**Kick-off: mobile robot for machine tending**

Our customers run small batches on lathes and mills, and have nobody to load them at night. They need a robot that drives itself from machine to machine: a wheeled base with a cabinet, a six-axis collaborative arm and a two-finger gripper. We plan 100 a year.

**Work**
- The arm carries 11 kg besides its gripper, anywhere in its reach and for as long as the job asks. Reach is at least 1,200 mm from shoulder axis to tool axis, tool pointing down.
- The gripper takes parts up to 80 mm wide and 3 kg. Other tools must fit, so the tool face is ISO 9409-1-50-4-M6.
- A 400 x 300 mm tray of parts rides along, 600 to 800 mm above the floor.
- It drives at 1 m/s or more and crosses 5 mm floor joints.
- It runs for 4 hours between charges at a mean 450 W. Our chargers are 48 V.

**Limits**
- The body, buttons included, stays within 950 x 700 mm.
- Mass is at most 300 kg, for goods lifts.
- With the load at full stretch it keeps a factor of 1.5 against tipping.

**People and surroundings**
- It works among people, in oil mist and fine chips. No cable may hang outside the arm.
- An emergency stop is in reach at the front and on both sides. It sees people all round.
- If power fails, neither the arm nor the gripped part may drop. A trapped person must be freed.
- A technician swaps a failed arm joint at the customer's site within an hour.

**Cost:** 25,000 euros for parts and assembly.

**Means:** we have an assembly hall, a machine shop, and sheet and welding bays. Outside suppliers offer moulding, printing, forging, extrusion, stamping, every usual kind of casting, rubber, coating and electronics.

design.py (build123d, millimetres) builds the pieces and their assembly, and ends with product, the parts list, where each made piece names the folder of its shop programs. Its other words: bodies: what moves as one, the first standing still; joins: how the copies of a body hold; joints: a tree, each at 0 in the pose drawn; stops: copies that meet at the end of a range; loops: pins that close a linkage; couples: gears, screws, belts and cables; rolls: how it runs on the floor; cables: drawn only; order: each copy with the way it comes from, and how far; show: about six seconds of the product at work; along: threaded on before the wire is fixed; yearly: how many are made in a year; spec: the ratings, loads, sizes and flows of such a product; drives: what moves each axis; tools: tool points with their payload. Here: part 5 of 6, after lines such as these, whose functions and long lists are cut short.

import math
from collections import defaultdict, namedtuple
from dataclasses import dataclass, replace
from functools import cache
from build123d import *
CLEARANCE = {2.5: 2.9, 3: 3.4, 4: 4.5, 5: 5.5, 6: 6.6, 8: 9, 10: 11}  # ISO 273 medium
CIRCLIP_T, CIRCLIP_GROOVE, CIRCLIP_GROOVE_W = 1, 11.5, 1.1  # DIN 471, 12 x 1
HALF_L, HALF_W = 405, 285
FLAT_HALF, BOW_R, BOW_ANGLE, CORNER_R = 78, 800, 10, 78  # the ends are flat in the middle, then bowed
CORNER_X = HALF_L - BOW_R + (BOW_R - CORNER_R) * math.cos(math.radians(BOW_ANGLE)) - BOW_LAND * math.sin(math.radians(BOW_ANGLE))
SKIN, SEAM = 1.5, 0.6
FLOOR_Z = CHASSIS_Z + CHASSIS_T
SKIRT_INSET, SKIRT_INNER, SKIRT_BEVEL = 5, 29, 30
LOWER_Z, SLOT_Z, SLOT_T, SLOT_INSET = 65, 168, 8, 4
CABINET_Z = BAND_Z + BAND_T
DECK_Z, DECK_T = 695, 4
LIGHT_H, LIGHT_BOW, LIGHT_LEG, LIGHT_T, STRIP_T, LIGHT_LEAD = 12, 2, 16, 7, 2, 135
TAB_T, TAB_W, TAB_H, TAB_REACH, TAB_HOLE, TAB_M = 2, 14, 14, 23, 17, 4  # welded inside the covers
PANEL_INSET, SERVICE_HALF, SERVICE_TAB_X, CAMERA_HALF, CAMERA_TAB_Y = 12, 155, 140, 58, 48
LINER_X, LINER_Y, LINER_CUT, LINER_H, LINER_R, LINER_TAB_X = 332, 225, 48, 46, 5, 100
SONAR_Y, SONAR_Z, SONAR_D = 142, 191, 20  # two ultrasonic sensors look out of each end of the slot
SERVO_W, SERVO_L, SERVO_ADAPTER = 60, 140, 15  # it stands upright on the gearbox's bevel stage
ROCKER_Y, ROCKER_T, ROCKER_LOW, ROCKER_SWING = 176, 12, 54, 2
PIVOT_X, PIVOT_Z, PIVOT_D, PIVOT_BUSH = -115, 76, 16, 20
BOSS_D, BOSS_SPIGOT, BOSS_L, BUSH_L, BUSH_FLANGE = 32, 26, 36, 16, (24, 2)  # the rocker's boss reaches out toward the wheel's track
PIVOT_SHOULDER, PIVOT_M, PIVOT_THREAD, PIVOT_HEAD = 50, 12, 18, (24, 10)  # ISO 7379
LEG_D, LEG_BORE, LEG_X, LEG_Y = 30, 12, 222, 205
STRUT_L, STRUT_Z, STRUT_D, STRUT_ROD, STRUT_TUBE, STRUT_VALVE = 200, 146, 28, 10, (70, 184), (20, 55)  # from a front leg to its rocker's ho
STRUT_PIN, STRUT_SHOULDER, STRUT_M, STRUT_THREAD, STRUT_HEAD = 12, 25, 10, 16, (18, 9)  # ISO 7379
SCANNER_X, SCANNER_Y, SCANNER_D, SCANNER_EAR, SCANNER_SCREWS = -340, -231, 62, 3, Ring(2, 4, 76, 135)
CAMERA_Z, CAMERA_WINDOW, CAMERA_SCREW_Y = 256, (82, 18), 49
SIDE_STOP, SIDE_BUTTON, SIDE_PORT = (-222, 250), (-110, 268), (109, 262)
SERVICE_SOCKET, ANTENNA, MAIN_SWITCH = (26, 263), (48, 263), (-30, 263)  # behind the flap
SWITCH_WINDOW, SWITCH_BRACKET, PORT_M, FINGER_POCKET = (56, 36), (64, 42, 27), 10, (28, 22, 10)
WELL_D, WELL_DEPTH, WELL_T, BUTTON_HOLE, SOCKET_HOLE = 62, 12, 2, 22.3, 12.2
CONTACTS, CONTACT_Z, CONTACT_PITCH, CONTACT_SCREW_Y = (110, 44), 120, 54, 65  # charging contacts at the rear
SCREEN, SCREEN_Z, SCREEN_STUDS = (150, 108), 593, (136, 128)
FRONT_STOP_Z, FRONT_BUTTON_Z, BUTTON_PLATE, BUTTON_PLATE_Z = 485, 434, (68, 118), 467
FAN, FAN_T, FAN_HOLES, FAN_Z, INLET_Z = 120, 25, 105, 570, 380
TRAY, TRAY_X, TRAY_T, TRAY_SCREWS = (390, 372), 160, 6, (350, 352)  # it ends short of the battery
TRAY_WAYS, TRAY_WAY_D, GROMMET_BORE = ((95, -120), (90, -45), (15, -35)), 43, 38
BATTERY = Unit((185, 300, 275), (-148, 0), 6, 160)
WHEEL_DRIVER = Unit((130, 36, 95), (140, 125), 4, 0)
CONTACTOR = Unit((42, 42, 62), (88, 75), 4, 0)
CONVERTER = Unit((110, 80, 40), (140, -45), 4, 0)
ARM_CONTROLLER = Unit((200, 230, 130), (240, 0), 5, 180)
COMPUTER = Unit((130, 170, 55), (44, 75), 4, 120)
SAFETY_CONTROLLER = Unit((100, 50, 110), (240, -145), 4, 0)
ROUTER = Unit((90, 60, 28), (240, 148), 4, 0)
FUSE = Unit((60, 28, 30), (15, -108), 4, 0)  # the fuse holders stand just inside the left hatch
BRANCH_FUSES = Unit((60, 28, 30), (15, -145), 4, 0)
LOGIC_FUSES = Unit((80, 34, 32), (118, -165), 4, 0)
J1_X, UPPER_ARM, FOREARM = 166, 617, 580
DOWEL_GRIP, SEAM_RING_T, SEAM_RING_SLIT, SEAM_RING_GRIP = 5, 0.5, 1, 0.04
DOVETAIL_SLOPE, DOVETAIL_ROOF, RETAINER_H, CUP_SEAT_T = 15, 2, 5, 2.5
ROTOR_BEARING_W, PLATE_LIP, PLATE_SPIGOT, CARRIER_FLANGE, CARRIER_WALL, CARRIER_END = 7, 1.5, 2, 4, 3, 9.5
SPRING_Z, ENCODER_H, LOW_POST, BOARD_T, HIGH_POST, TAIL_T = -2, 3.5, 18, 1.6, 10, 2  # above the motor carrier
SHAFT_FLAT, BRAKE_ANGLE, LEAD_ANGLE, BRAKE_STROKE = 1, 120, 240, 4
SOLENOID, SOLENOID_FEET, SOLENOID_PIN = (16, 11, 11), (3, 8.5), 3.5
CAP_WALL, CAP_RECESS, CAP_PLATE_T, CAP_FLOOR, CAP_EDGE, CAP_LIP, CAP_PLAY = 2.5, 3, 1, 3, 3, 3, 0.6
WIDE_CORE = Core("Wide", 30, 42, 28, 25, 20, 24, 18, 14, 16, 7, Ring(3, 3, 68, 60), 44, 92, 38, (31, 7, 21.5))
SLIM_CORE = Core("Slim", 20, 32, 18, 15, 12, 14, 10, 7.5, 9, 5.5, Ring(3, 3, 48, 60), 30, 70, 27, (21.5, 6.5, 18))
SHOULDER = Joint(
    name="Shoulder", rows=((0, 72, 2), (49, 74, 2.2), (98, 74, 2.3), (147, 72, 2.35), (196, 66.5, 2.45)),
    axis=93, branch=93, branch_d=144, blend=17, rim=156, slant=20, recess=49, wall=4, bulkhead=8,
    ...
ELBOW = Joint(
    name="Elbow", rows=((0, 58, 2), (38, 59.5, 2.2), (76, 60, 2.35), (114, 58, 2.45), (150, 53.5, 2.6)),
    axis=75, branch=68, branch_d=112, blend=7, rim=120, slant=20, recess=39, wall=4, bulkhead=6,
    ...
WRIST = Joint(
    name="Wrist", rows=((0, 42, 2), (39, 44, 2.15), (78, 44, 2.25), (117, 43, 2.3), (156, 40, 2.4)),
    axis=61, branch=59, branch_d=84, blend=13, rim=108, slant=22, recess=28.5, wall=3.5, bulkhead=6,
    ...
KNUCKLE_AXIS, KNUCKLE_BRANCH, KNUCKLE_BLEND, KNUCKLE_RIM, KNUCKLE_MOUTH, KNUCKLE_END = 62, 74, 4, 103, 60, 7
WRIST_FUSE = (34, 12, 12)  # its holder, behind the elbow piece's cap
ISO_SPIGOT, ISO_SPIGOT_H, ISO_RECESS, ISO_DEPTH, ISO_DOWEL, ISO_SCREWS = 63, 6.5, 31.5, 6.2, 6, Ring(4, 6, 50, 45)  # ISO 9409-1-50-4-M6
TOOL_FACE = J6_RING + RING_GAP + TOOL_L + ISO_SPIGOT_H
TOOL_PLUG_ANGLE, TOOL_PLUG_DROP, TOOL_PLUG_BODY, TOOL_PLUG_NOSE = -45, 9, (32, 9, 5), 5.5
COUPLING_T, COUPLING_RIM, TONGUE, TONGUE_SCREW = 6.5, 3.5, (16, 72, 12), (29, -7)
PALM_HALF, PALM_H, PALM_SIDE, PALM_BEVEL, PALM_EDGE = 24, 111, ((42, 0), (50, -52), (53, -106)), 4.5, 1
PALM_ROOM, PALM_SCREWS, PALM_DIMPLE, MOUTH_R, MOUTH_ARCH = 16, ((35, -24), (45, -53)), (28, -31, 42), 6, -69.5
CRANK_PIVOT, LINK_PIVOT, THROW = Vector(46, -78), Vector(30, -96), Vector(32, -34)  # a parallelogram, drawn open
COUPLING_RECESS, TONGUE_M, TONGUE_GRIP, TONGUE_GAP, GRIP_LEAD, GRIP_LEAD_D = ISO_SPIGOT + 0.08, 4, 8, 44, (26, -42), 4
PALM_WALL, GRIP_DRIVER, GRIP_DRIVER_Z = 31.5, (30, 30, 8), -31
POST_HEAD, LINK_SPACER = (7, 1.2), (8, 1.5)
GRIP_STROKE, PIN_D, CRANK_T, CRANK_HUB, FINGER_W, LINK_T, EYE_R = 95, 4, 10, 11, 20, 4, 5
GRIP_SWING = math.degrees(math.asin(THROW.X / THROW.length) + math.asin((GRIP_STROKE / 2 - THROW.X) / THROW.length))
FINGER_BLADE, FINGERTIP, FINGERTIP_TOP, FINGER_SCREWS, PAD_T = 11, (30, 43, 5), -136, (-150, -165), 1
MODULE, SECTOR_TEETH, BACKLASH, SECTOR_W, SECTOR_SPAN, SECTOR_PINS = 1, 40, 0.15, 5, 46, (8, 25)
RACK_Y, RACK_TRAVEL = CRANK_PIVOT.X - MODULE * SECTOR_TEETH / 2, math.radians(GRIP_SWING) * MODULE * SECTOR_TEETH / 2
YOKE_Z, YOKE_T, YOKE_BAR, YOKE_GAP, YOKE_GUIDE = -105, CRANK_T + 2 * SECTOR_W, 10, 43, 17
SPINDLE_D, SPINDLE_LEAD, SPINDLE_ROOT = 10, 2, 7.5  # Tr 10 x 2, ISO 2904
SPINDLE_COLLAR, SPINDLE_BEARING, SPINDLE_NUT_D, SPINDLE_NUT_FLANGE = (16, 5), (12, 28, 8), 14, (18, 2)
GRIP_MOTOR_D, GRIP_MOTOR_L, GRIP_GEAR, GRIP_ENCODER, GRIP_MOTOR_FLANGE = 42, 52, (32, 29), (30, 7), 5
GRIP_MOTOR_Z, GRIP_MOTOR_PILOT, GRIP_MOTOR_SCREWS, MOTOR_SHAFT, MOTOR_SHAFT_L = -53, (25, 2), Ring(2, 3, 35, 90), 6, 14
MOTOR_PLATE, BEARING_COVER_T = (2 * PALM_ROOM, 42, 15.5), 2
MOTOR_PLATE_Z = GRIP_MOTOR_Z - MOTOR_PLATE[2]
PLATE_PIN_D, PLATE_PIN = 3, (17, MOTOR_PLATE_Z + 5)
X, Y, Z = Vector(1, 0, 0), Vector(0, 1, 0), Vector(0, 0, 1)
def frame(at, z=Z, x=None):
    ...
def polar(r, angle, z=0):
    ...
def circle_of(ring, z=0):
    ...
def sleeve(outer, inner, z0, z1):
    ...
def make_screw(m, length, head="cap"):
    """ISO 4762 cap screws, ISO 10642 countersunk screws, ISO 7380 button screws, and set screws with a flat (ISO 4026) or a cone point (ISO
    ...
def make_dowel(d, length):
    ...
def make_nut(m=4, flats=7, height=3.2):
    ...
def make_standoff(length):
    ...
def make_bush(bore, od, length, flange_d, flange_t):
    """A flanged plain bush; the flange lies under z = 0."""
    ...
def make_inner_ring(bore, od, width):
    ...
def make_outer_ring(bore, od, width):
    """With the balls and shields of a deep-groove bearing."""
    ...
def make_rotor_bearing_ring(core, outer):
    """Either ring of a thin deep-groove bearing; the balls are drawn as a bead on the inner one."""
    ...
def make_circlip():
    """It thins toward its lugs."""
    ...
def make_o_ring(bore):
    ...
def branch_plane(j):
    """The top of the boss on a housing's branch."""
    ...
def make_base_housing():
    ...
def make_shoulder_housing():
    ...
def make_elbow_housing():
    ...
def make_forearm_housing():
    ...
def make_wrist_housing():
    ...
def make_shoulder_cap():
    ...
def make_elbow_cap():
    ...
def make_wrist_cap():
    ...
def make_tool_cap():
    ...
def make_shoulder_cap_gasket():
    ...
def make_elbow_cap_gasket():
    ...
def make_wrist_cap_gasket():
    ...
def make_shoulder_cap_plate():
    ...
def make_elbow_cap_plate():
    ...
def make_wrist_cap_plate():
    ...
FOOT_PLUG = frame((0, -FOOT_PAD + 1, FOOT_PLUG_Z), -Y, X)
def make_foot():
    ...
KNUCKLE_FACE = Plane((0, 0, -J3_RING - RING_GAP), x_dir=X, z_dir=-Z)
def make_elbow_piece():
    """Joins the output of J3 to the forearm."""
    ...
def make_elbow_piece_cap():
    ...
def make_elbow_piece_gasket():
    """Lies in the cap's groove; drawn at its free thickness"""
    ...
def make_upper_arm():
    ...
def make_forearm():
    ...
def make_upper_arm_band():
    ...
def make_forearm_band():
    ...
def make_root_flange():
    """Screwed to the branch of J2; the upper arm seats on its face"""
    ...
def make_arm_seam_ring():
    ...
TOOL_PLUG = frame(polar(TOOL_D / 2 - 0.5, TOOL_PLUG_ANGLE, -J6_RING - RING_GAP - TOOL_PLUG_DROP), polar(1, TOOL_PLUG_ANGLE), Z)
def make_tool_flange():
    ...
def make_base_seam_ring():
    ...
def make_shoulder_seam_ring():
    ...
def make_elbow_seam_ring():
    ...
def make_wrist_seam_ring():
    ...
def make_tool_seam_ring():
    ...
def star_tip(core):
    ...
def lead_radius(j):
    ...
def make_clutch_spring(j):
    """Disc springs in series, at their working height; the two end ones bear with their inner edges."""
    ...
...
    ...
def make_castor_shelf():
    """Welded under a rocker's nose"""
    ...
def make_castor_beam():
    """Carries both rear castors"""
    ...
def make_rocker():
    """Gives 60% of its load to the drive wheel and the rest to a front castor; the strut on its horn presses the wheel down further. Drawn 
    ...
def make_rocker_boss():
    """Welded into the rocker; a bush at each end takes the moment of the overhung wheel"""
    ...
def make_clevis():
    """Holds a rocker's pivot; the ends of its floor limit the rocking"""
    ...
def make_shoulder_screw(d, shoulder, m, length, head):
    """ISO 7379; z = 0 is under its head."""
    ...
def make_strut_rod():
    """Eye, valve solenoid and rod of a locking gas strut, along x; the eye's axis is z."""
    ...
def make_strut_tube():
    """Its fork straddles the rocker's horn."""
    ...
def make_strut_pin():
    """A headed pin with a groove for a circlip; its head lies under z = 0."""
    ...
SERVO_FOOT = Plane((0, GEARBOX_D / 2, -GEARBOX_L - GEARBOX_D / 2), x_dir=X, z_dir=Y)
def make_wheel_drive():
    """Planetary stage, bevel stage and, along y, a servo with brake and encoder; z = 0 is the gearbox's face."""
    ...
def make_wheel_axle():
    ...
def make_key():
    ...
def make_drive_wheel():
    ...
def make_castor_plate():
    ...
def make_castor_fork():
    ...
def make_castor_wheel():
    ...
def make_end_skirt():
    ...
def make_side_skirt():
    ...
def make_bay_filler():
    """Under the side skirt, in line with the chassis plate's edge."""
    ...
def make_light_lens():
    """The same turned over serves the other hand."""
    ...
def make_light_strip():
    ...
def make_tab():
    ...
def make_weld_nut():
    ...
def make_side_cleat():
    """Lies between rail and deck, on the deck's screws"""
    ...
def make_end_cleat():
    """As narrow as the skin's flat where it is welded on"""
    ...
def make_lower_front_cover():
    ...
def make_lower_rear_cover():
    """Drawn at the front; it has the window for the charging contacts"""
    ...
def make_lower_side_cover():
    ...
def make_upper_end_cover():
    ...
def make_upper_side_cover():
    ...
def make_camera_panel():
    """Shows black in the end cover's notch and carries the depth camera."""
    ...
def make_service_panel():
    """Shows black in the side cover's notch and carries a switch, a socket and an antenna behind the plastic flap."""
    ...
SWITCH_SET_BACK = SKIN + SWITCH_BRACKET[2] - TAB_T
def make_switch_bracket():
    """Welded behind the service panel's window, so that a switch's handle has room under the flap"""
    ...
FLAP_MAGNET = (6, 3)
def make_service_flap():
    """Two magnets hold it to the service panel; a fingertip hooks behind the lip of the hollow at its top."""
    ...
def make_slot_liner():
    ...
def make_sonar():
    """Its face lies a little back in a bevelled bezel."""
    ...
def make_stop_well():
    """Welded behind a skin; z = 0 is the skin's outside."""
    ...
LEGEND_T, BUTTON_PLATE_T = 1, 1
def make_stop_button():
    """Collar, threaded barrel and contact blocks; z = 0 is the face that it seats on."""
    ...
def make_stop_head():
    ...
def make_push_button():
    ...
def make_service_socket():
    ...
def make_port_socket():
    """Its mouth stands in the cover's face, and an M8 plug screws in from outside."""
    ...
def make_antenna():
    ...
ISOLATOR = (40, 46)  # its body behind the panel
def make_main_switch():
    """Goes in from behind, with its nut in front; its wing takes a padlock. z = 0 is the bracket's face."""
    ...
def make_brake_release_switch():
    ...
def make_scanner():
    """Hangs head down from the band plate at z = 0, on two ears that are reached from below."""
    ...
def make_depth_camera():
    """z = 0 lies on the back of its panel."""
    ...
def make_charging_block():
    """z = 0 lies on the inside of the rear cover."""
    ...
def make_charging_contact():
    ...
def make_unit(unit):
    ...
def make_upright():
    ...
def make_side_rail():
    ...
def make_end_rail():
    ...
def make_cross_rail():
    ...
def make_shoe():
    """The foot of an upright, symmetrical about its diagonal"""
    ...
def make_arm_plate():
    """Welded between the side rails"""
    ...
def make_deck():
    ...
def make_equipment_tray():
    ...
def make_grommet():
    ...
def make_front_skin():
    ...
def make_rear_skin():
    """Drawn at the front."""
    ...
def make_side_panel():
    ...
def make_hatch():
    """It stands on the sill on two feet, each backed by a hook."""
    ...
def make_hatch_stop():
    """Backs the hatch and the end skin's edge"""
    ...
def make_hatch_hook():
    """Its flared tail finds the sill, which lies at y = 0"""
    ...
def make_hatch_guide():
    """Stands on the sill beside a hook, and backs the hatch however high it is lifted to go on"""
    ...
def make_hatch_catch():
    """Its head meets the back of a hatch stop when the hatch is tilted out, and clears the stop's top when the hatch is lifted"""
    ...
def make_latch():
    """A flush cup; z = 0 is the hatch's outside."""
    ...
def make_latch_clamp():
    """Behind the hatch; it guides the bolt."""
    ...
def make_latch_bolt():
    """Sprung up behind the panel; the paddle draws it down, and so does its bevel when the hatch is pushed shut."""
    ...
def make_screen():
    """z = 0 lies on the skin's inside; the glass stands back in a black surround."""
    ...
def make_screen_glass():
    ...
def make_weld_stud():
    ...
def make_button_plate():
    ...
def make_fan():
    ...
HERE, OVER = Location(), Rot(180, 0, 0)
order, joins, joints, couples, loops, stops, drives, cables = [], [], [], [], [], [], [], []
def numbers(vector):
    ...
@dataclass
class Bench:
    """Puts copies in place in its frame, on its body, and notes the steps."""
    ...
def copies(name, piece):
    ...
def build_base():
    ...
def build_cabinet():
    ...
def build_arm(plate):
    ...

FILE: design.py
# ---------------------------------------------------------------- gripper, put together


def finger_group(bench, hand):
    """Crank, gear, finger and links, in the frame of the shells' parting."""
    crank = bench.aside(Pos(CRANK_PIVOT), f"{hand} crank", 40)
    arm = crank.put("Crank")
    gear = crank.put("Crank gear", Pos(0, 0, CRANK_T / 2))
    for at in sector_pins():
        joins.append([crank.dowel(3, 12, Pos(at + Z * (CRANK_T / 2 + SECTOR_W - 12)), arm), gear, "press"])
    finger = Bench(bench.origin, f"{hand} finger", crank.steps, 40)
    blade = finger.put("Finger", way=-Y)
    finger.put("Knuckle post", Pos(KNUCKLE_PIN - Z * FINGER_W / 2), -Z, press=blade)
    finger.put("Post screw", Pos(KNUCKLE_PIN + Z * FINGER_W / 2))
    links, out = finger.at(Pos(LINK_PIVOT), f"{hand} link"), LINKS_W / 2 - LINK_T
    heel = links.aside()
    post = heel.put("Heel post", Pos(THROW - Z * LINKS_W / 2))
    heel.put("Finger link", Pos(0, 0, -out - LINK_T), press=post)
    heel.put("Link spacer", Pos(THROW - Z * out))  # the spacers keep the links 1.3 clear of gear and yoke, however the finger floats
    links.take(heel, "heel post", -Z)
    links.put("Link spacer", Pos(THROW + Z * (out - LINK_SPACER[1])))
    links.put("Finger link", Pos(0, 0, out), press=post)
    links.put("Post screw", Pos(THROW + Z * LINKS_W / 2))
    tip = finger.at(frame((BLADE_Y, FINGERTIP_TOP - FINGERTIP[1] / 2, 0), -X, Z))
    plate = tip.put("Fingertip")
    finger.screws(2.5, 10, [frame((BLADE_Y + 6, z, 0), X) for z in FINGER_SCREWS])
    tip.put("Finger pad", Pos(0, 0, FINGERTIP[2]), glue=plate)
    bench.hinge(f"{hand} crank", "hand", crank.body, CRANK_PIVOT, -Z)
    bench.hinge(f"{hand} finger", crank.body, finger.body, KNUCKLE_PIN)
    bench.hinge(f"{hand} link", "hand", links.body, LINK_PIVOT)
    loops.append({"between": [links.body, finger.body], "at": bench.point(HEEL_PIN), "axis": bench.way(Z)})
    return crank, gear


def drive_group(bench):
    """The set screw is tightened last, through the plate, so that the motor's shaft bears no thrust."""
    drive = bench.aside(Pos(0, 0, MOTOR_PLATE_Z), travel=60)
    spindle, face = drive.at(body="lead screw"), Pos(0, 0, MOTOR_PLATE[2])
    screw = spindle.put("Lead screw")
    drive.step([outer := drive.place("Lead screw bearing outer ring"), inner := spindle.place("Lead screw bearing inner ring")], -Z)
    joins.append([inner, screw, "press"])  # k5; the journal is drawn at its nominal size
    spindle.put("Circlip", Pos(0, 0, -CIRCLIP_T), -Z, snap=screw)
    plate = drive.put("Motor plate", press=outer)
    for at in plate_pin_spots(-1):
        drive.at(at).dowel(PLATE_PIN_D, 2 * DOWEL_GRIP, Pos(0, 0, -DOWEL_GRIP), plate)
    drive.step(motor := [drive.place("Grip motor", face), spindle.place("Grip motor shaft", face)])
    drive.put("Bearing cover", Pos(0, 0, -BEARING_COVER_T), -Z)
    drive.screws(GRIP_MOTOR_SCREWS.m, 22, [at * OVER for at in circle_of(GRIP_MOTOR_SCREWS, -BEARING_COVER_T)], "button")
    spindle.screws(3, 5, [spindle_screw(MOTOR_SHAFT - 1 + 2 * 5)], "set")
    slide = bench.aside(body="yoke")
    yoke = slide.put("Rack yoke", PARTING)
    nut = slide.put("Lead nut", Pos(0, 0, YOKE_Z), -Z, press=yoke)
    drive.take(slide, "yoke", -Z)
    turns = round(360 * RACK_TRAVEL / SPINDLE_LEAD)
    drive.hinge("grip", "hand", spindle.body, axis=-Z, range=[0, turns])
    slide.slide("yoke", "hand", slide.body, Z * YOKE_Z, Z, range=[0, round(RACK_TRAVEL, 2)])
    couples.append({"follows": "yoke", "drive": "grip", "ratio": SPINDLE_LEAD / 360, "between": [nut, screw]})
    drives.append({"joint": "grip", "by": motor, "rated": 0.35, "peak": 0.9, "speed": 4800})
    return drive, yoke


def build_gripper(j6, flange, connector):
    wrist = Bench(j6.socket, j6.output, order, 20)
    bench = wrist.at(Pos(0, 0, -TOOL_FACE - COUPLING_T), travel=40)
    bench.dowel(ISO_DOWEL, 12, Pos(ISO_SCREWS.pcd / 2, 0, COUPLING_T + ISO_DEPTH - 12), flange, -Z)
    bench.put("Coupling", way=-Z)
    bench.screws(ISO_SCREWS.m, 14, [at * OVER for at in circle_of(ISO_SCREWS)], "sunk")

    far = bench.at(PARTING)
    near = far.at(Rot(0, 180, 0))
    rear = near.aside()
    shell = rear.put("Rear shell")
    for x, y in both_sides(CRANK_PIVOT, LINK_PIVOT):
        rear.dowel(PIN_D, 2 * PIN_REACH, Pos(x, y, -PIN_REACH), shell)
    for x, y in both_sides(PLATE_PIN):
        rear.dowel(PLATE_PIN_D, 2 * DOWEL_GRIP, Pos(x, y, -PALM_ROOM - DOWEL_GRIP), shell)
    far_finger, far_gear = finger_group(far, "far")
    near_finger, near_gear = finger_group(near, "near")
    drive, yoke = drive_group(bench)
    works = near.aside()
    works.take(drive, "grip drive")
    for group, way in ((far_finger, -X), (near_finger, X)):
        works.take(group, "finger", way)
    rear.at(travel=60).take(works, "works")
    rear.put("Grip driver", frame((-PALM_WALL, GRIP_DRIVER_Z, 0), X, Y), glue=shell)
    rear.put("Status lamp", dimple_place())
    rear.put("Front shell", Rot(0, 180, 0))
    rear.screws(2.5, 25, [Pos(*at, PALM_HALF - 5) for at in both_sides(*PALM_SCREWS)])
    bench.take(rear, "gripper", -Z)
    bench.screws(TONGUE_M, 2 * TONGUE_GRIP, [at * Pos(0, 0, TONGUE_GRIP) for at in TONGUE_SPOTS])
    wrist.at(TOOL_PLUG).put("Tool plug", press=connector)
    for hand, gear in (("near", near_gear), ("far", far_gear)):
        couples.append({"follows": f"{hand} crank", "drive": "yoke", "ratio": GRIP_SWING / RACK_TRAVEL, "between": [gear, yoke]})
    return bench


build_base()
MODULES, ELBOW_BENCH, TOOL_FLANGE_COPY, TOOL_SOCKET_COPY = build_arm(build_cabinet())
HAND = build_gripper(MODULES[-1], TOOL_FLANGE_COPY, TOOL_SOCKET_COPY)


# ---------------------------------------------------------------- wiring


def cable(d, colour, *stations):
    """Along straight runs between (bench, point) stations, with the corners rounded."""
    at = [Vector(bench.point(point)) for bench, point in stations]
    runs = [b - a for a, b in zip(at, at[1:])]
    turn = [0, *(math.tan(math.radians(a.get_angle(b)) / 2) + 1e-6 for a, b in zip(runs, runs[1:])), 0]
    through = []
    for k, run in enumerate(runs):
        radius = [min([6 * d] + [runs[n].length / (turn[n] + turn[n + 1]) for n in (c - 1, c) if 0 < c < len(runs)]) for c in (k, k + 1)]
        ahead = run.normalized()
        ends = [(k, at[k] + ahead * radius[0] * turn[k]), (k + 1, at[k + 1] - ahead * radius[1] * turn[k + 1])]
        for c, point in ends[: 1 + ((ends[1][1] - ends[0][1]).length > 0.5)]:
            through.append([stations[c][0].body, numbers(point), numbers(ahead)])
    cables.append({"d": d, "finish": f"{colour} rubber", "through": through})


def along(bench, *points):
    return [(bench, point) for point in points]


def plug_place(core, bus, side):
    """The sockets on top of a driver board: side 1 faces the output tube's cables, side -1 the branch's."""
    return Vector(core.plugs[0], side * core.plugs[1 + bus])


def motor_plug_place(core):
    return Vector(max(core.plugs[0] + 1.5, core.encoder_d / 2 + 7), 2.2).rotate(Axis.Z, LEAD_ANGLE)


def brake_plug_place(core):
    return Vector(star_tip(core) + 10, 14).rotate(Axis.Z, BRAKE_ANGLE)


Lead = namedtuple("Lead", "colour heavy light lay")  # diameters up to J3 and after it, and its place in a slim tube
PLUS, MINUS, BUS = Lead("red", 3.4, 2.3, Vector(-1.25, -1.9)), Lead("black", 3.4, 2.3, Vector(1.25, -1.9)), Lead("grey", 4, 4, Vector(0, 1.3))
PHASE_D, PHASE_PITCH, PLUG_H = {WIDE_CORE: 2.7, SLIM_CORE: 1.7}, 3.5, 18


def in_bore(lead, j, z):
    """Where the three leads lie side by side in a joint's tube."""
    return lead.lay * j.core.tube / SLIM_CORE.tube + Z * z


def terminal_of(lead, j, side):
    return plug_place(j.core, lead is BUS, side) + Y * 2 * ((lead is PLUS) - (lead is MINUS)) + Z * (j.board_z + BOARD_T)


def up_the_tube(module, lead):
    """From the output's socket through the hollow shaft, and in a loop under the cap, which takes up the twist, to the board."""
    j, plug = module.j, terminal_of(lead, module.j, 1)
    top = min(j.tube_top + 20, module.top - CAP_RECESS - CAP_WALL - 2.5)
    return (along(module.out, in_bore(lead, j, j.parting - DOVETAIL_ROOF), in_bore(lead, j, j.cup_z))
            + along(module.case, in_bore(lead, j, j.carrier_top), in_bore(lead, j, top), (plug.X, plug.Y, top), plug))


def out_the_branch(module, lead):
    """From the board down past the motor, and out through the branch."""
    j, plug = module.j, terminal_of(lead, module.j, -1)
    past, top, mouth = j.motor.od / 2 + CARRIER_WALL + 4, plug.Z + PLUG_H, branch_plane(j).from_local_coords(in_bore(lead, j, 3 - j.boss - j.bulkhead))
    near, y = max(j.core.board_flat + 3, past - 5), plug.Y + 14
    return along(module.case, plug, (plug.X, plug.Y, top), (near, y, top), (near, y, j.board_z), (past, y, j.carrier_top), (past, mouth.Y, mouth.Z), mouth)


def round_the_board(module, d, colour, start, plug, aside):
    """From under the board, round its edge, into a plug on its top; long enough to be plugged with the board in place."""
    j, out = module.j, plug.normalized()
    edge, low, top = out * (j.core.board_d / 2 + d / 2 + 0.5) + aside, j.carrier_top + 6, j.board_z + BOARD_T + PLUG_H
    cable(d, colour, *along(module.case, start, (start.X, start.Y, low), edge + Z * low, edge + Z * top, plug + Z * top, plug + Z * (j.board_z + BOARD_T)))


def on_tool_plug(x, z):
    return (TOOL_PLUG * Pos(x, 0, z)).position


def wire_arm():
    j1, j2, j3, j4, j5, j6 = MODULES
    for module in MODULES:
        j, d = module.j, PHASE_D[module.j.core]
        for k in (-1, 0, 1):
            start = polar(lead_radius(j), LEAD_ANGLE, j.carrier_top - CARRIER_END - 1) + polar(0.6 * d, LEAD_ANGLE + 180 - 120 * k)
            round_the_board(module, d, "orange", start, motor_plug_place(j.core) + polar(PHASE_PITCH * k, LEAD_ANGLE), polar((d + 0.2) * k, LEAD_ANGLE + 90))
        side = Vector(star_tip(j.core) + 10, SOLENOID[1] / 2 + 1, j.carrier_top + 2).rotate(Axis.Z, BRAKE_ANGLE)
        round_the_board(module, 2, "white", side, brake_plug_place(j.core), Vector())
    for lead in (PLUS, MINUS, BUS):
        colour, port, under = lead.colour, unit_port(ARM_CONTROLLER), Vector(j1.out.point(in_bore(lead, SHOULDER, 0)))
        cable(lead.heavy, colour, *along(CHASSIS, port, (port.X, port.Y, 600), (under.X, under.Y, 640)), *up_the_tube(j1, lead))
        cable(lead.heavy, colour, *out_the_branch(j1, lead), *up_the_tube(j2, lead))
        cable(lead.heavy, colour, *out_the_branch(j2, lead), *out_the_branch(j3, lead)[::-1])
        knee = ELBOW_BENCH, KNUCKLE_FACE.from_local_coords(in_bore(lead, ELBOW, KNUCKLE_FACE.origin.Z - KNUCKLE_AXIS))
        if lead is PLUS:
            end, z = WRIST_FUSE[0] / 2 - 4, KNUCKLE_RIM - WRIST_FUSE[2]
            cable(lead.heavy, colour, *up_the_tube(j3, lead)[::-1], knee, *along(ELBOW_BENCH, (-end, 0, z - 14), (-end, 0, z)))
            cable(lead.light, colour, *along(ELBOW_BENCH, (end, 0, z), (end, 0, KNUCKLE_AXIS + 3)), *out_the_branch(j4, lead)[::-1])
        else:
            cable(lead.light, colour, *up_the_tube(j3, lead)[::-1], knee, *out_the_branch(j4, lead)[::-1])
        for inner, outer in ((j4, j5), (j5, j6)):
            cable(lead.light, colour, *up_the_tube(inner, lead)[::-1], *out_the_branch(outer, lead)[::-1])
    cable(BUS.light, "grey", *up_the_tube(j6, BUS)[::-1], *along(j6.out, (0, 0, TOOL_PLUG.position.Z), on_tool_plug(0, -7)))
    for unit, d, colour, x in ((ARM_CONTROLLER, 5, "black", -2.5), (SAFETY_CONTROLLER, 4, "yellow", 2.5)):
        port, back = unit_port(unit), (Pos(J1_X, 0, DECK_Z) * FOOT_PLUG * Pos(x, 0, -10)).position
        cable(d, colour, *along(CHASSIS, port, (port.X, port.Y, 590), (back.X, -18, 630), (back.X, -18, back.Z), back))


def wire_gripper():
    """The lead and the lamp's cores pass round the gear motor's waist to the driver."""
    heel, (y, z), waist, driver = 7.5 - TOOL_PLUG_BODY[0], GRIP_LEAD, GRIP_GEAR[0] / 2 + 2.7, PALM_WALL - GRIP_DRIVER[2]
    to_driver = lambda side, z: [(side * waist, -8, z), (side * waist, 8, z), (side * 9, driver, z)]
    cable(3.5, "black", *along(MODULES[-1].out, on_tool_plug(heel, 3.5), on_tool_plug(heel - 24, 3.5)), *along(HAND, (PALM_HALF + 11, -y, z), (PALM_HALF, -y, z), (-6, -y, z), *to_driver(-1, z)))
    for colour, z in (("red", PALM_DIMPLE[1] + 2), ("black", PALM_DIMPLE[1] - 2)):
        cable(1.2, colour, *along(HAND, (0, 2 - PALM_WALL, z), *to_driver(1, z)))
    for d, colour, side in ((3, "orange", -1), (2.5, "green", 1)):
        start = polar(GRIP_MOTOR_D / 2, 90 + side * 35, GRIP_MOTOR_Z + GRIP_GEAR[1] + 4)
        cable(d, colour, *along(HAND, start, (start.X, driver, start.Z)))


CHASSIS = Bench(HERE, "chassis", order, 0)
taken = defaultdict(int)  # terminals of a unit, and places in a hole of the tray, that are in use


def unit_port(unit):
    """The next free terminal on a unit's top."""
    k, across = taken[unit], int(unit.size[0] // 15)
    taken[unit] += 1
    return Vector(unit.at[0] + 14 * (k % across - (across - 1) / 2), unit.at[1] + unit.size[1] / 2 - 10 - 14 * (k // across), unit.size[2] + (FLOOR_Z if unit in BASE_UNITS else CABINET_Z + TRAY_T))


def down_to(unit, level):
    port = unit_port(unit)
    return [(port.X, port.Y, level), port]


def free_level():
    taken["level"] += 1
    return 462 + 2.2 * taken["level"]


def through_tray(way, low, high):
    k = taken[way]
    taken[way] += 1
    at = Vector(way) + polar(3.7 * math.sqrt(k + 0.5), 137.5 * k)
    return [at + Z * low, at + Z * high]


def up_to(unit, d, colour, *points, way=None):
    """From the base, through the tray, to a unit in the cabinet."""
    last, level = Vector(points[-1]), free_level()
    past_servo = [(SERVO_W, last.Y, last.Z)] if last.X < SERVO_W / 2 and not way else []
    cable(d, colour, *along(CHASSIS, *points, *past_servo, *through_tray(way or TRAY_WAYS[last.Y > 0], last.Z, level), *down_to(unit, level)))


def across(d, colour, start, end, level):
    cable(d, colour, *along(CHASSIS, *down_to(start, level)[::-1], *down_to(end, level)))


def wire_base():
    _, right_driver, left_driver, first, second, converter = BASE_UNITS
    terminal, power = lambda y, z: Vector(BATTERY.at[0] + BATTERY.size[0] / 2, y, z), TRAY_WAYS[2]

    def from_battery(d, colour, y, z, unit):
        cable(d, colour, *along(CHASSIS, terminal(y, z), (SERVO_W, y, z), *down_to(unit, z)))

    def lift(d, colour, start, end, level, way=power):
        up_to(end, d, colour, *down_to(start, level)[::-1], way=way)

    up_to(FUSE, 7, "red", terminal(-36, 250), terminal(-36, 250) + X * 30, way=power)
    (x, z), back = MAIN_SWITCH, PANEL_INSET + SWITCH_SET_BACK + TAB_T + ISOLATOR[1] - HALF_W
    up_to(FUSE, 7, "red", (x - 8, back, z), (x - 8, -135, z), (55, -135, z), (55, -40, z), way=power)
    cable(7, "red", *along(CHASSIS, (x + 8, back, z), (x + 8, -165, z), (62, -145, 235), *down_to(first, 235)))
    across(7, "red", first, second, 140)
    lift(7, "red", second, BRANCH_FUSES, 200)
    lift(4, "red", first, BRANCH_FUSES, 210)
    lift(3, "red", converter, BRANCH_FUSES, 150)
    lift(5, "blue", converter, LOGIC_FUSES, 160)
    lift(3, "white", first, ARM_CONTROLLER, 220)
    across(3, "white", first, second, 130)
    lift(3, "white", second, ARM_CONTROLLER, 230, TRAY_WAYS[1])
    from_battery(3, "black", -45, 165, converter)
    across(7, "red", BRANCH_FUSES, ARM_CONTROLLER, free_level())
    up_to(ARM_CONTROLLER, 7, "black", terminal(0, 220), terminal(0, 220) + X * 30, way=power)
    for side, hand, driver in ((-1, "left", left_driver), (1, "right", right_driver)):
        lift(4, "red", driver, BRANCH_FUSES, 180 + 4 * side, TRAY_WAYS[side > 0])
        from_battery(4, "black", side * 40, 190, driver)
        lift(3, "blue", driver, LOGIC_FUSES, 170 + 3 * side, TRAY_WAYS[side > 0])
        motor, y = Bench(HERE, f"{hand} rocker", order, 0), side * (ROCKER_Y + SERVO_FOOT.origin.Z)
        for d, colour, level in ((6, "orange", 200), (4, "green", 215)):
            cable(d, colour, *along(motor, (SERVO_W / 2, y, level), (SERVO_W, y, level)), *along(CHASSIS, *down_to(driver, level)))
        valve, level = Vector(sum(STRUT_VALVE) / 2 - LEG_X, side * ROCKER_MID, STRUT_Z + STRUT_D / 2 - 1), 195
        cable(3, "white", *along(Bench(HERE, f"{hand} strut rod", order, 0), valve), *along(CHASSIS, (valve.X, side * 175, level), (SERVO_W, side * 175, level), *down_to(driver, level)))
        for unit in (COMPUTER, SAFETY_CONTROLLER):
            up_to(unit, 3, "grey", *down_to(driver, 225 + 5 * (unit is COMPUTER))[::-1])
        x = HALF_L - SKIN - 12
        cable(6, "red" if side > 0 else "black", *along(CHASSIS, (x, side * 27, CONTACT_Z + 15), (270, side * 27, CONTACT_Z + 15), (250, side * 20, 250), terminal(side * 20, 250)))
    behind = lambda k: [(4 * k - 6 - MAIN_SWITCH[0], y, MAIN_SWITCH[1]) for y in (HALF_W - PANEL_INSET - SWITCH_SET_BACK - 40, 175)]
    for k, unit in enumerate((right_driver, left_driver)):
        cable(3, "white", *along(CHASSIS, *behind(k), (110, 160, 240 + 4 * k), *down_to(unit, 240 + 4 * k)))
    up_to(LOGIC_FUSES, 3, "blue", *behind(2))
    up_to(SAFETY_CONTROLLER, 3, "yellow", *behind(3))
    up_to(COMPUTER, 4, "green", terminal(20, 205), terminal(20, 205) + X * 30, way=power)
    for unit in (SAFETY_CONTROLLER, COMPUTER, ROUTER, ARM_CONTROLLER):
        across(4, "blue", LOGIC_FUSES, unit, free_level())
    for contactor in (first, second):
        lift(2.5, "white", contactor, SAFETY_CONTROLLER, 270)

    for side in (1, -1):  # the left side and the front, then the same after a half turn
        turned = lambda *points: [(side * x, side * y, z) for x, y, z in points]
        x, z = SIDE_STOP
        up_to(SAFETY_CONTROLLER, 4, "yellow", *turned((x + 7.5, -240, z), (x + 50, -240, z), (-130, -180, z)))
        x, z = SIDE_BUTTON
        up_to(SAFETY_CONTROLLER, 3, "white", *turned((x, 30 - HALF_W, z), (x, -190, z)))
        for (x, z), inset in ((SIDE_PORT, 0), (SERVICE_SOCKET, PANEL_INSET), (ANTENNA, PANEL_INSET)):
            up_to(ROUTER, 4, "green", *turned((x, inset + 16 - HALF_W, z), (x, -190, z)))
        start = Vector(SCANNER_X, SCANNER_Y) + polar(SCANNER_D / 2, 45)
        for unit, colour, z in ((SAFETY_CONTROLLER, "yellow", 238), (ROUTER, "green", 244)):
            up_to(unit, 4, colour, *turned((start.X, start.Y, z), (-280, -171, z), (-70, -171, z)))
        up_to(COMPUTER, 4, "blue", *turned((PANEL_INSET + SKIN + 25 - HALF_L, 0, CAMERA_Z), (-320, 0, CAMERA_Z), (-305, -162, 232), (-70, -162, 232)))
        for hand, colour, step in ((-1, "red", 1), (-1, "black", -1), (1, "red", 1), (1, "black", -1)):
            lamp, rise = (Vector(-CORNER_X, hand * (HALF_W - CORNER_R)) + polar(CORNER_R - inset, hand * LIGHT_LEAD) for inset in (SKIRT_INSET + LIGHT_T + STRIP_T, 22 - step))
            z, level = LOWER_Z - LIGHT_H / 2 + step, 155 - step
            up_to(COMPUTER, 1.6, colour, *turned((lamp.X, lamp.Y, z), (rise.X, rise.Y, z), (rise.X, rise.Y, level), (-300, hand * 157, level), (-30, hand * 157, level)))
        for hand in (-1, 1):
            up_to(COMPUTER, 2.5, "grey", *turned((16 - LINER_X, hand * SONAR_Y, SONAR_Z), (-300, hand * SONAR_Y, SONAR_Z), (-260, hand * 157, SONAR_Z), (-70, hand * 157, SONAR_Z)))

    for start, end in ((COMPUTER, ROUTER), (ROUTER, ARM_CONTROLLER), (SAFETY_CONTROLLER, ARM_CONTROLLER), (SAFETY_CONTROLLER, ROUTER)):
        across(4, "green", start, end, free_level())
    for unit, d, colour, x, z in ((COMPUTER, 5, "black", SKIN + 33 - HALF_L, SCREEN_Z), (SAFETY_CONTROLLER, 4, "yellow", WELL_DEPTH - LEGEND_T + 44 - HALF_L, FRONT_STOP_Z),
                                  (SAFETY_CONTROLLER, 3, "white", 30 - BUTTON_PLATE_T - HALF_L, FRONT_BUTTON_Z), (COMPUTER, 2.5, "black", HALF_L - SKIN - FAN_T, FAN_Z)):
        level = free_level()
        round_battery = [(0.85 * x, 200, z), (0, 200, level)] if x < 0 else []  # they keep its way out clear
        cable(d, colour, *along(CHASSIS, (x, 0, z), (0.85 * x, 0, z), *round_battery, *down_to(unit, level)))


wire_arm()
wire_gripper()
wire_base()

if __name__ == "__main__":
    assembly = Compound(children=[
        *copies("Chassis plate", make_chassis_plate()),  # Chassis plate
        *copies("Dowel 4x20", make_dowel(4, 20)),  # Dowel 4x20
        *copies("Clevis", make_clevis()),  # Clevis
        *copies("Screw M8x20", make_screw(8, 20)),  # Screw M8x20
        *copies("Rocker", make_rocker()),  # Rocker
        *copies("Rocker boss", make_rocker_boss()),  # Rocker boss
        *copies("Castor shelf", make_castor_shelf()),  # Castor shelf
        *copies("Rocker bush", make_bush(PIVOT_D, PIVOT_BUSH, BUSH_L, *BUSH_FLANGE)),  # Rocker bush
        *copies("Castor plate", make_castor_plate()),  # Castor plate
        *copies("Castor fork", make_castor_fork()),  # Castor fork
        *copies("Castor wheel", make_castor_wheel()),  # Castor wheel
        *copies("Button screw M8x10", make_screw(8, 10, "button")),  # Button screw M8x10
        *copies("Wheel drive", make_wheel_drive()),  # Wheel drive
        *copies("Wheel axle", make_wheel_axle()),  # Wheel axle
        *copies("Screw M5x20", make_screw(5, 20)),  # Screw M5x20
        *copies("Axle key", make_key()),  # Axle key
        *copies("Drive wheel", make_drive_wheel()),  # Drive wheel
        *copies("Axle washer", sleeve(28, CLEARANCE[6], 0, 3)),  # Axle washer
        *copies("Screw M6x16", make_screw(6, 16)),  # Screw M6x16
        *copies("Pivot screw", make_shoulder_screw(PIVOT_D, PIVOT_SHOULDER, PIVOT_M, PIVOT_THREAD, PIVOT_HEAD)),  # Pivot screw
        *copies("Castor post", make_castor_post()),  # Castor post
        *copies("Strut leg", make_strut_leg()),  # Strut leg
        *copies("Lower leg", make_lower_leg()),  # Lower leg
        *copies("Button screw M8x20", make_screw(8, 20, "button")),  # Button screw M8x20
        *copies("Button screw M10x25", make_screw(10, 25, "button")),  # Button screw M10x25
        *copies("Strut rod", make_strut_rod()),  # Strut rod
        *copies("Strut tube", make_strut_tube()),  # Strut tube
        *copies("Strut screw", make_shoulder_screw(STRUT_PIN, STRUT_SHOULDER, STRUT_M, STRUT_THREAD, STRUT_HEAD)),  # Strut screw
        *copies("Strut pin", make_strut_pin()),  # Strut pin
        *copies("Circlip", make_circlip()),  # Circlip
        *copies("Castor beam", make_castor_beam()),  # Castor beam
        *copies("Screw M8x25", make_screw(8, 25)),  # Screw M8x25
        *copies("Battery", make_unit(BATTERY)),  # Battery
        *copies("Screw M6x10", make_screw(6, 10)),  # Screw M6x10
        *copies("Wheel driver", make_unit(WHEEL_DRIVER)),  # Wheel driver
        *copies("Screw M4x10", make_screw(4, 10)),  # Screw M4x10
        *copies("Contactor", make_unit(CONTACTOR)),  # Contactor
        *copies("Converter", make_unit(CONVERTER)),  # Converter
        *copies("Slot floor", make_slot_floor()),  # Slot floor
        *copies("End skirt", make_end_skirt()),  # End skirt
        *copies("Light strip", make_light_strip()),  # Light strip
        *copies("Light lens", make_light_lens()),  # Light lens
        *copies("Lower front cover", make_lower_front_cover()),  # Lower front cover
        *copies("Tab", make_tab()),  # Tab
        *copies("Weld nut", make_weld_nut()),  # Weld nut
        *copies("Screw M4x16", make_screw(4, 16)),  # Screw M4x16
        *copies("Sunk screw M4x16", make_screw(4, 16, "sunk")),  # Sunk screw M4x16
        *copies("Side skirt", make_side_skirt()),  # Side skirt
        *copies("Bay filler", make_bay_filler()),  # Bay filler
        *copies("Lower side cover", make_lower_side_cover()),  # Lower side cover
        *copies("Slot liner", make_slot_liner()),  # Slot liner
        *copies("Black tab", make_tab()),  # Black tab
        *copies("Sonar", make_sonar()),  # Sonar
        *copies("Socket nut", make_nut(12, 16, 3)),  # Socket nut
        *copies("Lower rear cover", make_lower_rear_cover()),  # Lower rear cover
        *copies("Charging block", make_charging_block()),  # Charging block
        *copies("Charging contact", make_charging_contact()),  # Charging contact
        *copies("Button screw M4x10", make_screw(4, 10, "button")),  # Button screw M4x10
        *copies("Upper leg", make_upper_leg()),  # Upper leg
        *copies("Band plate", make_band_plate()),  # Band plate
        *copies("Scanner", make_scanner()),  # Scanner
        *copies("Screw M4x12", make_screw(4, 12)),  # Screw M4x12
        *copies("Camera panel", make_camera_panel()),  # Camera panel
        *copies("Depth camera", make_depth_camera()),  # Depth camera
        *copies("Button screw M3x6", make_screw(3, 6, "button")),  # Button screw M3x6
        *copies("Service panel", make_service_panel()),  # Service panel
        *copies("Switch bracket", make_switch_bracket()),  # Switch bracket
        *copies("Service socket", make_service_socket()),  # Service socket
        *copies("Antenna", make_antenna()),  # Antenna
        *copies("Main switch", make_main_switch()),  # Main switch
        *copies("Button nut", make_nut(22, 26, 4)),  # Button nut
        *copies("Upper end cover", make_upper_end_cover()),  # Upper end cover
        *copies("Upper side cover", make_upper_side_cover()),  # Upper side cover
        *copies("Stop well", make_stop_well()),  # Stop well
        *copies("Stop legend", sleeve(WELL_D - 2, BUTTON_HOLE, 0, LEGEND_T)),  # Stop legend
        *copies("Stop button", make_stop_button()),  # Stop button
        *copies("Stop head", make_stop_head()),  # Stop head
        *copies("Push button", make_push_button()),  # Push button
        *copies("Port socket", make_port_socket()),  # Port socket
        *copies("Port nut", make_nut(PORT_M, 13, 3)),  # Port nut
        *copies("Service flap", make_service_flap()),  # Service flap
        *copies("Flap magnet", make_dowel(*FLAP_MAGNET)),  # Flap magnet
        *copies("Brake release switch", make_brake_release_switch()),  # Brake release switch
        *copies("Screw M10x140", make_screw(10, 140)),  # Screw M10x140
        *copies("Equipment tray", make_equipment_tray()),  # Equipment tray
        *copies("Screw M4x14", make_screw(4, 14)),  # Screw M4x14
        *copies("Grommet", make_grommet()),  # Grommet
        *copies("Arm controller", make_unit(ARM_CONTROLLER)),  # Arm controller
        *copies("Screw M5x8", make_screw(5, 8)),  # Screw M5x8
        *copies("Computer", make_unit(COMPUTER)),  # Computer
        *copies("Screw M4x8", make_screw(4, 8)),  # Screw M4x8
        *copies("Safety controller", make_unit(SAFETY_CONTROLLER)),  # Safety controller
        *copies("Router", make_unit(ROUTER)),  # Router
        *copies("Fuse", make_unit(FUSE)),  # Fuse
        *copies("Branch fuses", make_unit(BRANCH_FUSES)),  # Branch fuses
        *copies("Logic fuses", make_unit(LOGIC_FUSES)),  # Logic fuses
        *copies("Arm plate", make_arm_plate()),  # Arm plate
        *copies("Cross rail", make_cross_rail()),  # Cross rail
        *copies("Side rail", make_side_rail()),  # Side rail
        *copies("End rail", make_end_rail()),  # End rail
        *copies("Upright", make_upright()),  # Upright
        *copies("Shoe", make_shoe()),  # Shoe
        *copies("Screw M8x16", make_screw(8, 16)),  # Screw M8x16
        *copies("Front skin", make_front_skin()),  # Front skin
        *copies("End cleat", make_end_cleat()),  # End cleat
        *copies("Weld stud", make_weld_stud()),  # Weld stud
        *copies("Screen", make_screen()),  # Screen
        *copies("Screen glass", make_screen_glass()),  # Screen glass
        *copies("Nut M4", make_nut(4, 7, 3.2)),  # Nut M4
        *copies("Button plate", make_button_plate()),  # Button plate
        *copies("Rear skin", make_rear_skin()),  # Rear skin
        *copies("Fan", make_fan()),  # Fan
        *copies("Button screw M4x30", make_screw(4, 30, "button")),  # Button screw M4x30
        *copies("Side panel", make_side_panel()),  # Side panel
        *copies("Side cleat", make_side_cleat()),  # Side cleat
        *copies("Hatch stop", make_hatch_stop()),  # Hatch stop
        *copies("Hatch guide", make_hatch_guide()),  # Hatch guide
        *copies("Hatch", make_hatch()),  # Hatch
        *copies("Hatch hook", make_hatch_hook()),  # Hatch hook
        *copies("Hatch catch", make_hatch_catch()),  # Hatch catch
        *copies("Latch clamp", make_latch_clamp()),  # Latch clamp
        *copies("Latch bolt", make_latch_bolt()),  # Latch bolt
        *copies("Latch", make_latch()),  # Latch
        *copies("Deck", make_deck()),  # Deck
        *copies("Sunk screw M4x12", make_screw(4, 12, "sunk")),  # Sunk screw M4x12
        *copies("Dowel 8x28", make_dowel(8, 28)),  # Dowel 8x28
        *copies("Foot", make_foot()),  # Foot
        *copies("Foot connector", make_foot_connector()),  # Foot connector
        *copies("Dust cap", make_dust_cap()),  # Dust cap
        *copies("Button screw M3x8", make_screw(3, 8, "button")),  # Button screw M3x8
        *copies("Base housing", make_base_housing()),  # Base housing
        *copies("Shoulder output flange", make_shoulder_output_flange()),  # Shoulder output flange
        *copies("Shoulder retainer", make_shoulder_retainer()),  # Shoulder retainer
        *copies("Shoulder seal", make_o_ring(SHOULDER.output.neck)),  # Shoulder seal
        *copies("Shoulder output bearing inner ring", make_roller_ring(SHOULDER, outer=False)),  # Shoulder output bearing inner ring
        *copies("Shoulder output bearing outer ring", make_roller_ring(SHOULDER, outer=True)),  # Shoulder output bearing outer ring
        *copies("Shoulder cup seat", make_shoulder_cup_seat()),  # Shoulder cup seat
        *copies("Sunk screw M4x14", make_screw(4, 14, "sunk")),  # Sunk screw M4x14
        *copies("Shoulder output tube", make_shoulder_output_tube()),  # Shoulder output tube
        *copies("Shoulder flexspline", make_flexspline(SHOULDER)),  # Shoulder flexspline
        *copies("Shoulder clamp ring", make_shoulder_clamp_ring()),  # Shoulder clamp ring
        *copies("Shoulder circular spline", make_circular_spline(SHOULDER)),  # Shoulder circular spline
        *copies("Screw M5x25", make_screw(5, 25)),  # Screw M5x25
        *copies("Shoulder rotor shaft", make_shoulder_rotor_shaft()),  # Shoulder rotor shaft
        *copies("Wide shaft seal", make_shaft_seal(WIDE_CORE)),  # Wide shaft seal
        *copies("Shoulder rotor", make_rotor(SHOULDER)),  # Shoulder rotor
        *copies("Wide rotor bearing inner ring", make_rotor_bearing_ring(WIDE_CORE, outer=False)),  # Wide rotor bearing inner ring
        *copies("Wide rotor bearing outer ring", make_rotor_bearing_ring(WIDE_CORE, outer=True)),  # Wide rotor bearing outer ring
        *copies("Shoulder bearing plate", make_shoulder_bearing_plate()),  # Shoulder bearing plate
        *copies("Shoulder wave generator", make_wave_generator(SHOULDER)),  # Shoulder wave generator
        *copies("Set screw M3x6", make_screw(3, 6, "set")),  # Set screw M3x6
        *copies("Set screw M5x5", make_screw(5, 5, "set")),  # Set screw M5x5
        *copies("Wide wave washer", sleeve(WIDE_CORE.bearing_od - 0.4, WIDE_CORE.bearing_od - 4, 0, 1)),  # Wide wave washer
        *copies("Shoulder motor carrier", make_shoulder_motor_carrier()),  # Shoulder motor carrier
        *copies("Shoulder stator", make_stator(SHOULDER)),  # Shoulder stator
        *copies("Shoulder winding", make_winding(SHOULDER)),  # Shoulder winding
        *copies("Elbow clutch spring", make_clutch_spring(ELBOW)),  # Elbow clutch spring
        *copies("Wide friction washer", make_wide_friction_washer()),  # Wide friction washer
        *copies("Wide brake star", make_wide_brake_star()),  # Wide brake star
        *copies("Wide clutch nut", make_wide_clutch_nut()),  # Wide clutch nut
        *copies("Brake solenoid", make_brake_solenoid()),  # Brake solenoid
        *copies("Brake pin", make_brake_pin()),  # Brake pin
        *copies("Screw M2.5x6", make_screw(2.5, 6)),  # Screw M2.5x6
        *copies("Wide motor encoder ring", make_motor_encoder_ring(WIDE_CORE)),  # Wide motor encoder ring
        *copies("Screw M4x30", make_screw(4, 30)),  # Screw M4x30
        *copies("Standoff 18", make_standoff(LOW_POST)),  # Standoff 18
        *copies("Wide driver board", make_wide_driver_board()),  # Wide driver board
        *copies("Wide output encoder ring", make_output_encoder_ring(WIDE_CORE)),  # Wide output encoder ring
        *copies("Set screw M3x3", make_screw(3, 3, "set")),  # Set screw M3x3
        *copies("Standoff 10", make_standoff(HIGH_POST)),  # Standoff 10
        *copies("Wide tail plate", make_wide_tail_plate()),  # Wide tail plate
        *copies("Wide tail bush", make_tail_bush(WIDE_CORE)),  # Wide tail bush
        *copies("Shoulder cap gasket", make_shoulder_cap_gasket()),  # Shoulder cap gasket
        *copies("Shoulder cap", make_shoulder_cap()),  # Shoulder cap
        *copies("Screw M3x10", make_screw(3, 10)),  # Screw M3x10
        *copies("Shoulder cap plate", make_shoulder_cap_plate()),  # Shoulder cap plate
        *copies("Dowel 5x10", make_dowel(5, 10)),  # Dowel 5x10
        *copies("Cone screw M8x20", make_screw(8, 20, "cone")),  # Cone screw M8x20
        *copies("Base seam ring", make_base_seam_ring()),  # Base seam ring
        *copies("Shoulder housing", make_shoulder_housing()),  # Shoulder housing
        *copies("Shoulder clutch spring", make_clutch_spring(SHOULDER)),  # Shoulder clutch spring
        *copies("Shoulder seam ring", make_shoulder_seam_ring()),  # Shoulder seam ring
        *copies("Root flange", make_root_flange()),  # Root flange
        *copies("Screw M6x25", make_screw(6, 25)),  # Screw M6x25
        *copies("Elbow housing", make_elbow_housing()),  # Elbow housing
        *copies("Elbow output flange", make_elbow_output_flange()),  # Elbow output flange
        *copies("Elbow retainer", make_elbow_retainer()),  # Elbow retainer
        *copies("Elbow seal", make_o_ring(ELBOW.output.neck)),  # Elbow seal
        *copies("Elbow output bearing inner ring", make_roller_ring(ELBOW, outer=False)),  # Elbow output bearing inner ring
        *copies("Elbow output bearing outer ring", make_roller_ring(ELBOW, outer=True)),  # Elbow output bearing outer ring
        *copies("Elbow cup seat", make_elbow_cup_seat()),  # Elbow cup seat
        *copies("Sunk screw M3x10", make_screw(3, 10, "sunk")),  # Sunk screw M3x10
        *copies("Elbow output tube", make_elbow_output_tube()),  # Elbow output tube
        *copies("Elbow flexspline", make_flexspline(ELBOW)),  # Elbow flexspline
        *copies("Elbow clamp ring", make_elbow_clamp_ring()),  # Elbow clamp ring
        *copies("Screw M6x20", make_screw(6, 20)),  # Screw M6x20
        *copies("Elbow circular spline", make_circular_spline(ELBOW)),  # Elbow circular spline
        *copies("Screw M4x20", make_screw(4, 20)),  # Screw M4x20
        *copies("Elbow rotor shaft", make_elbow_rotor_shaft()),  # Elbow rotor shaft
        *copies("Elbow rotor", make_rotor(ELBOW)),  # Elbow rotor
        *copies("Elbow bearing plate", make_elbow_bearing_plate()),  # Elbow bearing plate
        *copies("Elbow wave generator", make_wave_generator(ELBOW)),  # Elbow wave generator
        *copies("Elbow motor carrier", make_elbow_motor_carrier()),  # Elbow motor carrier
        *copies("Elbow stator", make_stator(ELBOW)),  # Elbow stator
        *copies("Elbow winding", make_winding(ELBOW)),  # Elbow winding
        *copies("Screw M3x25", make_screw(3, 25)),  # Screw M3x25
        *copies("Elbow cap gasket", make_elbow_cap_gasket()),  # Elbow cap gasket
        *copies("Elbow cap", make_elbow_cap()),  # Elbow cap
        *copies("Elbow cap plate", make_elbow_cap_plate()),  # Elbow cap plate
        *copies("Arm seam ring", make_arm_seam_ring()),  # Arm seam ring
        *copies("Upper arm", make_upper_arm()),  # Upper arm
        *copies("Sunk screw M6x20", make_screw(6, 20, "sunk")),  # Sunk screw M6x20
        *copies("Upper arm band", make_upper_arm_band()),  # Upper arm band
        *copies("Elbow piece", make_elbow_piece()),  # Elbow piece
        *copies("Dowel 4x10", make_dowel(4, 10)),  # Dowel 4x10
        *copies("Cone screw M5x12", make_screw(5, 12, "cone")),  # Cone screw M5x12
        *copies("Elbow seam ring", make_elbow_seam_ring()),  # Elbow seam ring
        *copies("Elbow piece cap", make_elbow_piece_cap()),  # Elbow piece cap
        *copies("Wrist fuse", make_wrist_fuse()),  # Wrist fuse
        *copies("Elbow piece gasket", make_elbow_piece_gasket()),  # Elbow piece gasket
        *copies("Elbow piece cap plate", make_elbow_cap_plate()),  # Elbow piece cap plate
        *copies("Forearm housing", make_forearm_housing()),  # Forearm housing
        *copies("Wrist output flange", make_wrist_output_flange()),  # Wrist output flange
        *copies("Wrist retainer", make_wrist_retainer()),  # Wrist retainer
        *copies("Wrist seal", make_o_ring(WRIST.output.neck)),  # Wrist seal
        *copies("Wrist output bearing inner ring", make_roller_ring(WRIST, outer=False)),  # Wrist output bearing inner ring
        *copies("Wrist output bearing outer ring", make_roller_ring(WRIST, outer=True)),  # Wrist output bearing outer ring
        *copies("Wrist cup seat", make_wrist_cup_seat()),  # Wrist cup seat
        *copies("Wrist output tube", make_wrist_output_tube()),  # Wrist output tube
        *copies("Wrist flexspline", make_flexspline(WRIST)),  # Wrist flexspline
        *copies("Wrist clamp ring", make_wrist_clamp_ring()),  # Wrist clamp ring
        *copies("Screw M5x16", make_screw(5, 16)),  # Screw M5x16
        *copies("Wrist circular spline", make_circular_spline(WRIST)),  # Wrist circular spline
        *copies("Screw M3x14", make_screw(3, 14)),  # Screw M3x14
        *copies("Wrist rotor shaft", make_wrist_rotor_shaft()),  # Wrist rotor shaft
        *copies("Slim shaft seal", make_shaft_seal(SLIM_CORE)),  # Slim shaft seal
        *copies("Wrist rotor", make_rotor(WRIST)),  # Wrist rotor
        *copies("Slim rotor bearing inner ring", make_rotor_bearing_ring(SLIM_CORE, outer=False)),  # Slim rotor bearing inner ring
        *copies("Slim rotor bearing outer ring", make_rotor_bearing_ring(SLIM_CORE, outer=True)),  # Slim rotor bearing outer ring
        *copies("Wrist bearing plate", make_wrist_bearing_plate()),  # Wrist bearing plate
        *copies("Wrist wave generator", make_wave_generator(WRIST)),  # Wrist wave generator
        *copies("Slim wave washer", sleeve(SLIM_CORE.bearing_od - 0.4, SLIM_CORE.bearing_od - 4, 0, 1)),  # Slim wave washer
        *copies("Wrist motor carrier", make_wrist_motor_carrier()),  # Wrist motor carrier
        *copies("Wrist stator", make_stator(WRIST)),  # Wrist stator
        *copies("Wrist winding", make_winding(WRIST)),  # Wrist winding
        *copies("Wrist clutch spring", make_clutch_spring(WRIST)),  # Wrist clutch spring
        *copies("Slim friction washer", make_slim_friction_washer()),  # Slim friction washer
        *copies("Slim brake star", make_slim_brake_star()),  # Slim brake star
        *copies("Slim clutch nut", make_slim_clutch_nut()),  # Slim clutch nut
        *copies("Slim motor encoder ring", make_motor_encoder_ring(SLIM_CORE)),  # Slim motor encoder ring
        *copies("Slim driver board", make_slim_driver_board()),  # Slim driver board
        *copies("Slim output encoder ring", make_output_encoder_ring(SLIM_CORE)),  # Slim output encoder ring
        *copies("Slim tail plate", make_slim_tail_plate()),  # Slim tail plate
        *copies("Slim tail bush", make_tail_bush(SLIM_CORE)),  # Slim tail bush
        *copies("Wrist cap gasket", make_wrist_cap_gasket()),  # Wrist cap gasket
        *copies("Wrist cap", make_wrist_cap()),  # Wrist cap
        *copies("Wrist cap plate", make_wrist_cap_plate()),  # Wrist cap plate
        *copies("Dowel 3x10", make_dowel(3, 10)),  # Dowel 3x10
        *copies("Forearm", make_forearm()),  # Forearm
        *copies("Sunk screw M5x16", make_screw(5, 16, "sunk")),  # Sunk screw M5x16
        *copies("Forearm band", make_forearm_band()),  # Forearm band
        *copies("Wrist housing", make_wrist_housing()),  # Wrist housing
        *copies("Wrist seam ring", make_wrist_seam_ring()),  # Wrist seam ring
        *copies("Tool cap", make_tool_cap()),  # Tool cap
        *copies("Black seam ring", make_wrist_seam_ring()),  # Black seam ring
        *copies("Tool flange", make_tool_flange()),  # Tool flange
        *copies("Tool connector", make_tool_connector()),  # Tool connector
        *copies("Tool seam ring", make_tool_seam_ring()),  # Tool seam ring
        *copies("Dowel 6x12", make_dowel(6, 12)),  # Dowel 6x12
        *copies("Coupling", make_coupling()),  # Coupling
        *copies("Sunk screw M6x14", make_screw(6, 14, "sunk")),  # Sunk screw M6x14
        *copies("Rear shell", make_rear_shell()),  # Rear shell
        *copies("Dowel 4x40", make_dowel(4, 40)),  # Dowel 4x40
        *copies("Crank", make_crank()),  # Crank
        *copies("Crank gear", make_crank_gear()),  # Crank gear
        *copies("Dowel 3x12", make_dowel(3, 12)),  # Dowel 3x12
        *copies("Finger", make_finger()),  # Finger
        *copies("Knuckle post", make_binding_post(FINGER_W)),  # Knuckle post
        *copies("Post screw", make_screw(3, 6, "button")),  # Post screw
        *copies("Heel post", make_binding_post(LINKS_W)),  # Heel post
        *copies("Finger link", make_finger_link()),  # Finger link
        *copies("Link spacer", sleeve(LINK_SPACER[0], PIN_D + 0.2, 0, LINK_SPACER[1])),  # Link spacer
        *copies("Fingertip", make_fingertip()),  # Fingertip
        *copies("Screw M2.5x10", make_screw(2.5, 10)),  # Screw M2.5x10
        *copies("Finger pad", make_finger_pad()),  # Finger pad
        *copies("Lead screw", make_lead_screw()),  # Lead screw
        *copies("Lead screw bearing outer ring", make_outer_ring(*SPINDLE_BEARING)),  # Lead screw bearing outer ring
        *copies("Lead screw bearing inner ring", make_inner_ring(*SPINDLE_BEARING)),  # Lead screw bearing inner ring
        *copies("Motor plate", make_motor_plate()),  # Motor plate
        *copies("Grip motor", make_grip_motor()),  # Grip motor
        *copies("Grip motor shaft", make_grip_motor_shaft()),  # Grip motor shaft
        *copies("Bearing cover", make_bearing_cover()),  # Bearing cover
        *copies("Button screw M3x22", make_screw(3, 22, "button")),  # Button screw M3x22
        *copies("Set screw M3x5", make_screw(3, 5, "set")),  # Set screw M3x5
        *copies("Rack yoke", make_rack_yoke()),  # Rack yoke
        *copies("Lead nut", make_lead_nut()),  # Lead nut
        *copies("Grip driver", make_grip_driver()),  # Grip driver
        *copies("Status lamp", make_status_lamp()),  # Status lamp
        *copies("Front shell", make_front_shell()),  # Front shell
        *copies("Screw M2.5x25", make_screw(2.5, 25)),  # Screw M2.5x25
        *copies("Tool plug", make_tool_plug()),  # Tool plug
    ])

product = {
    "name": "Mobile manipulator with a six-axis collaborative arm",
    "yearly": 100,
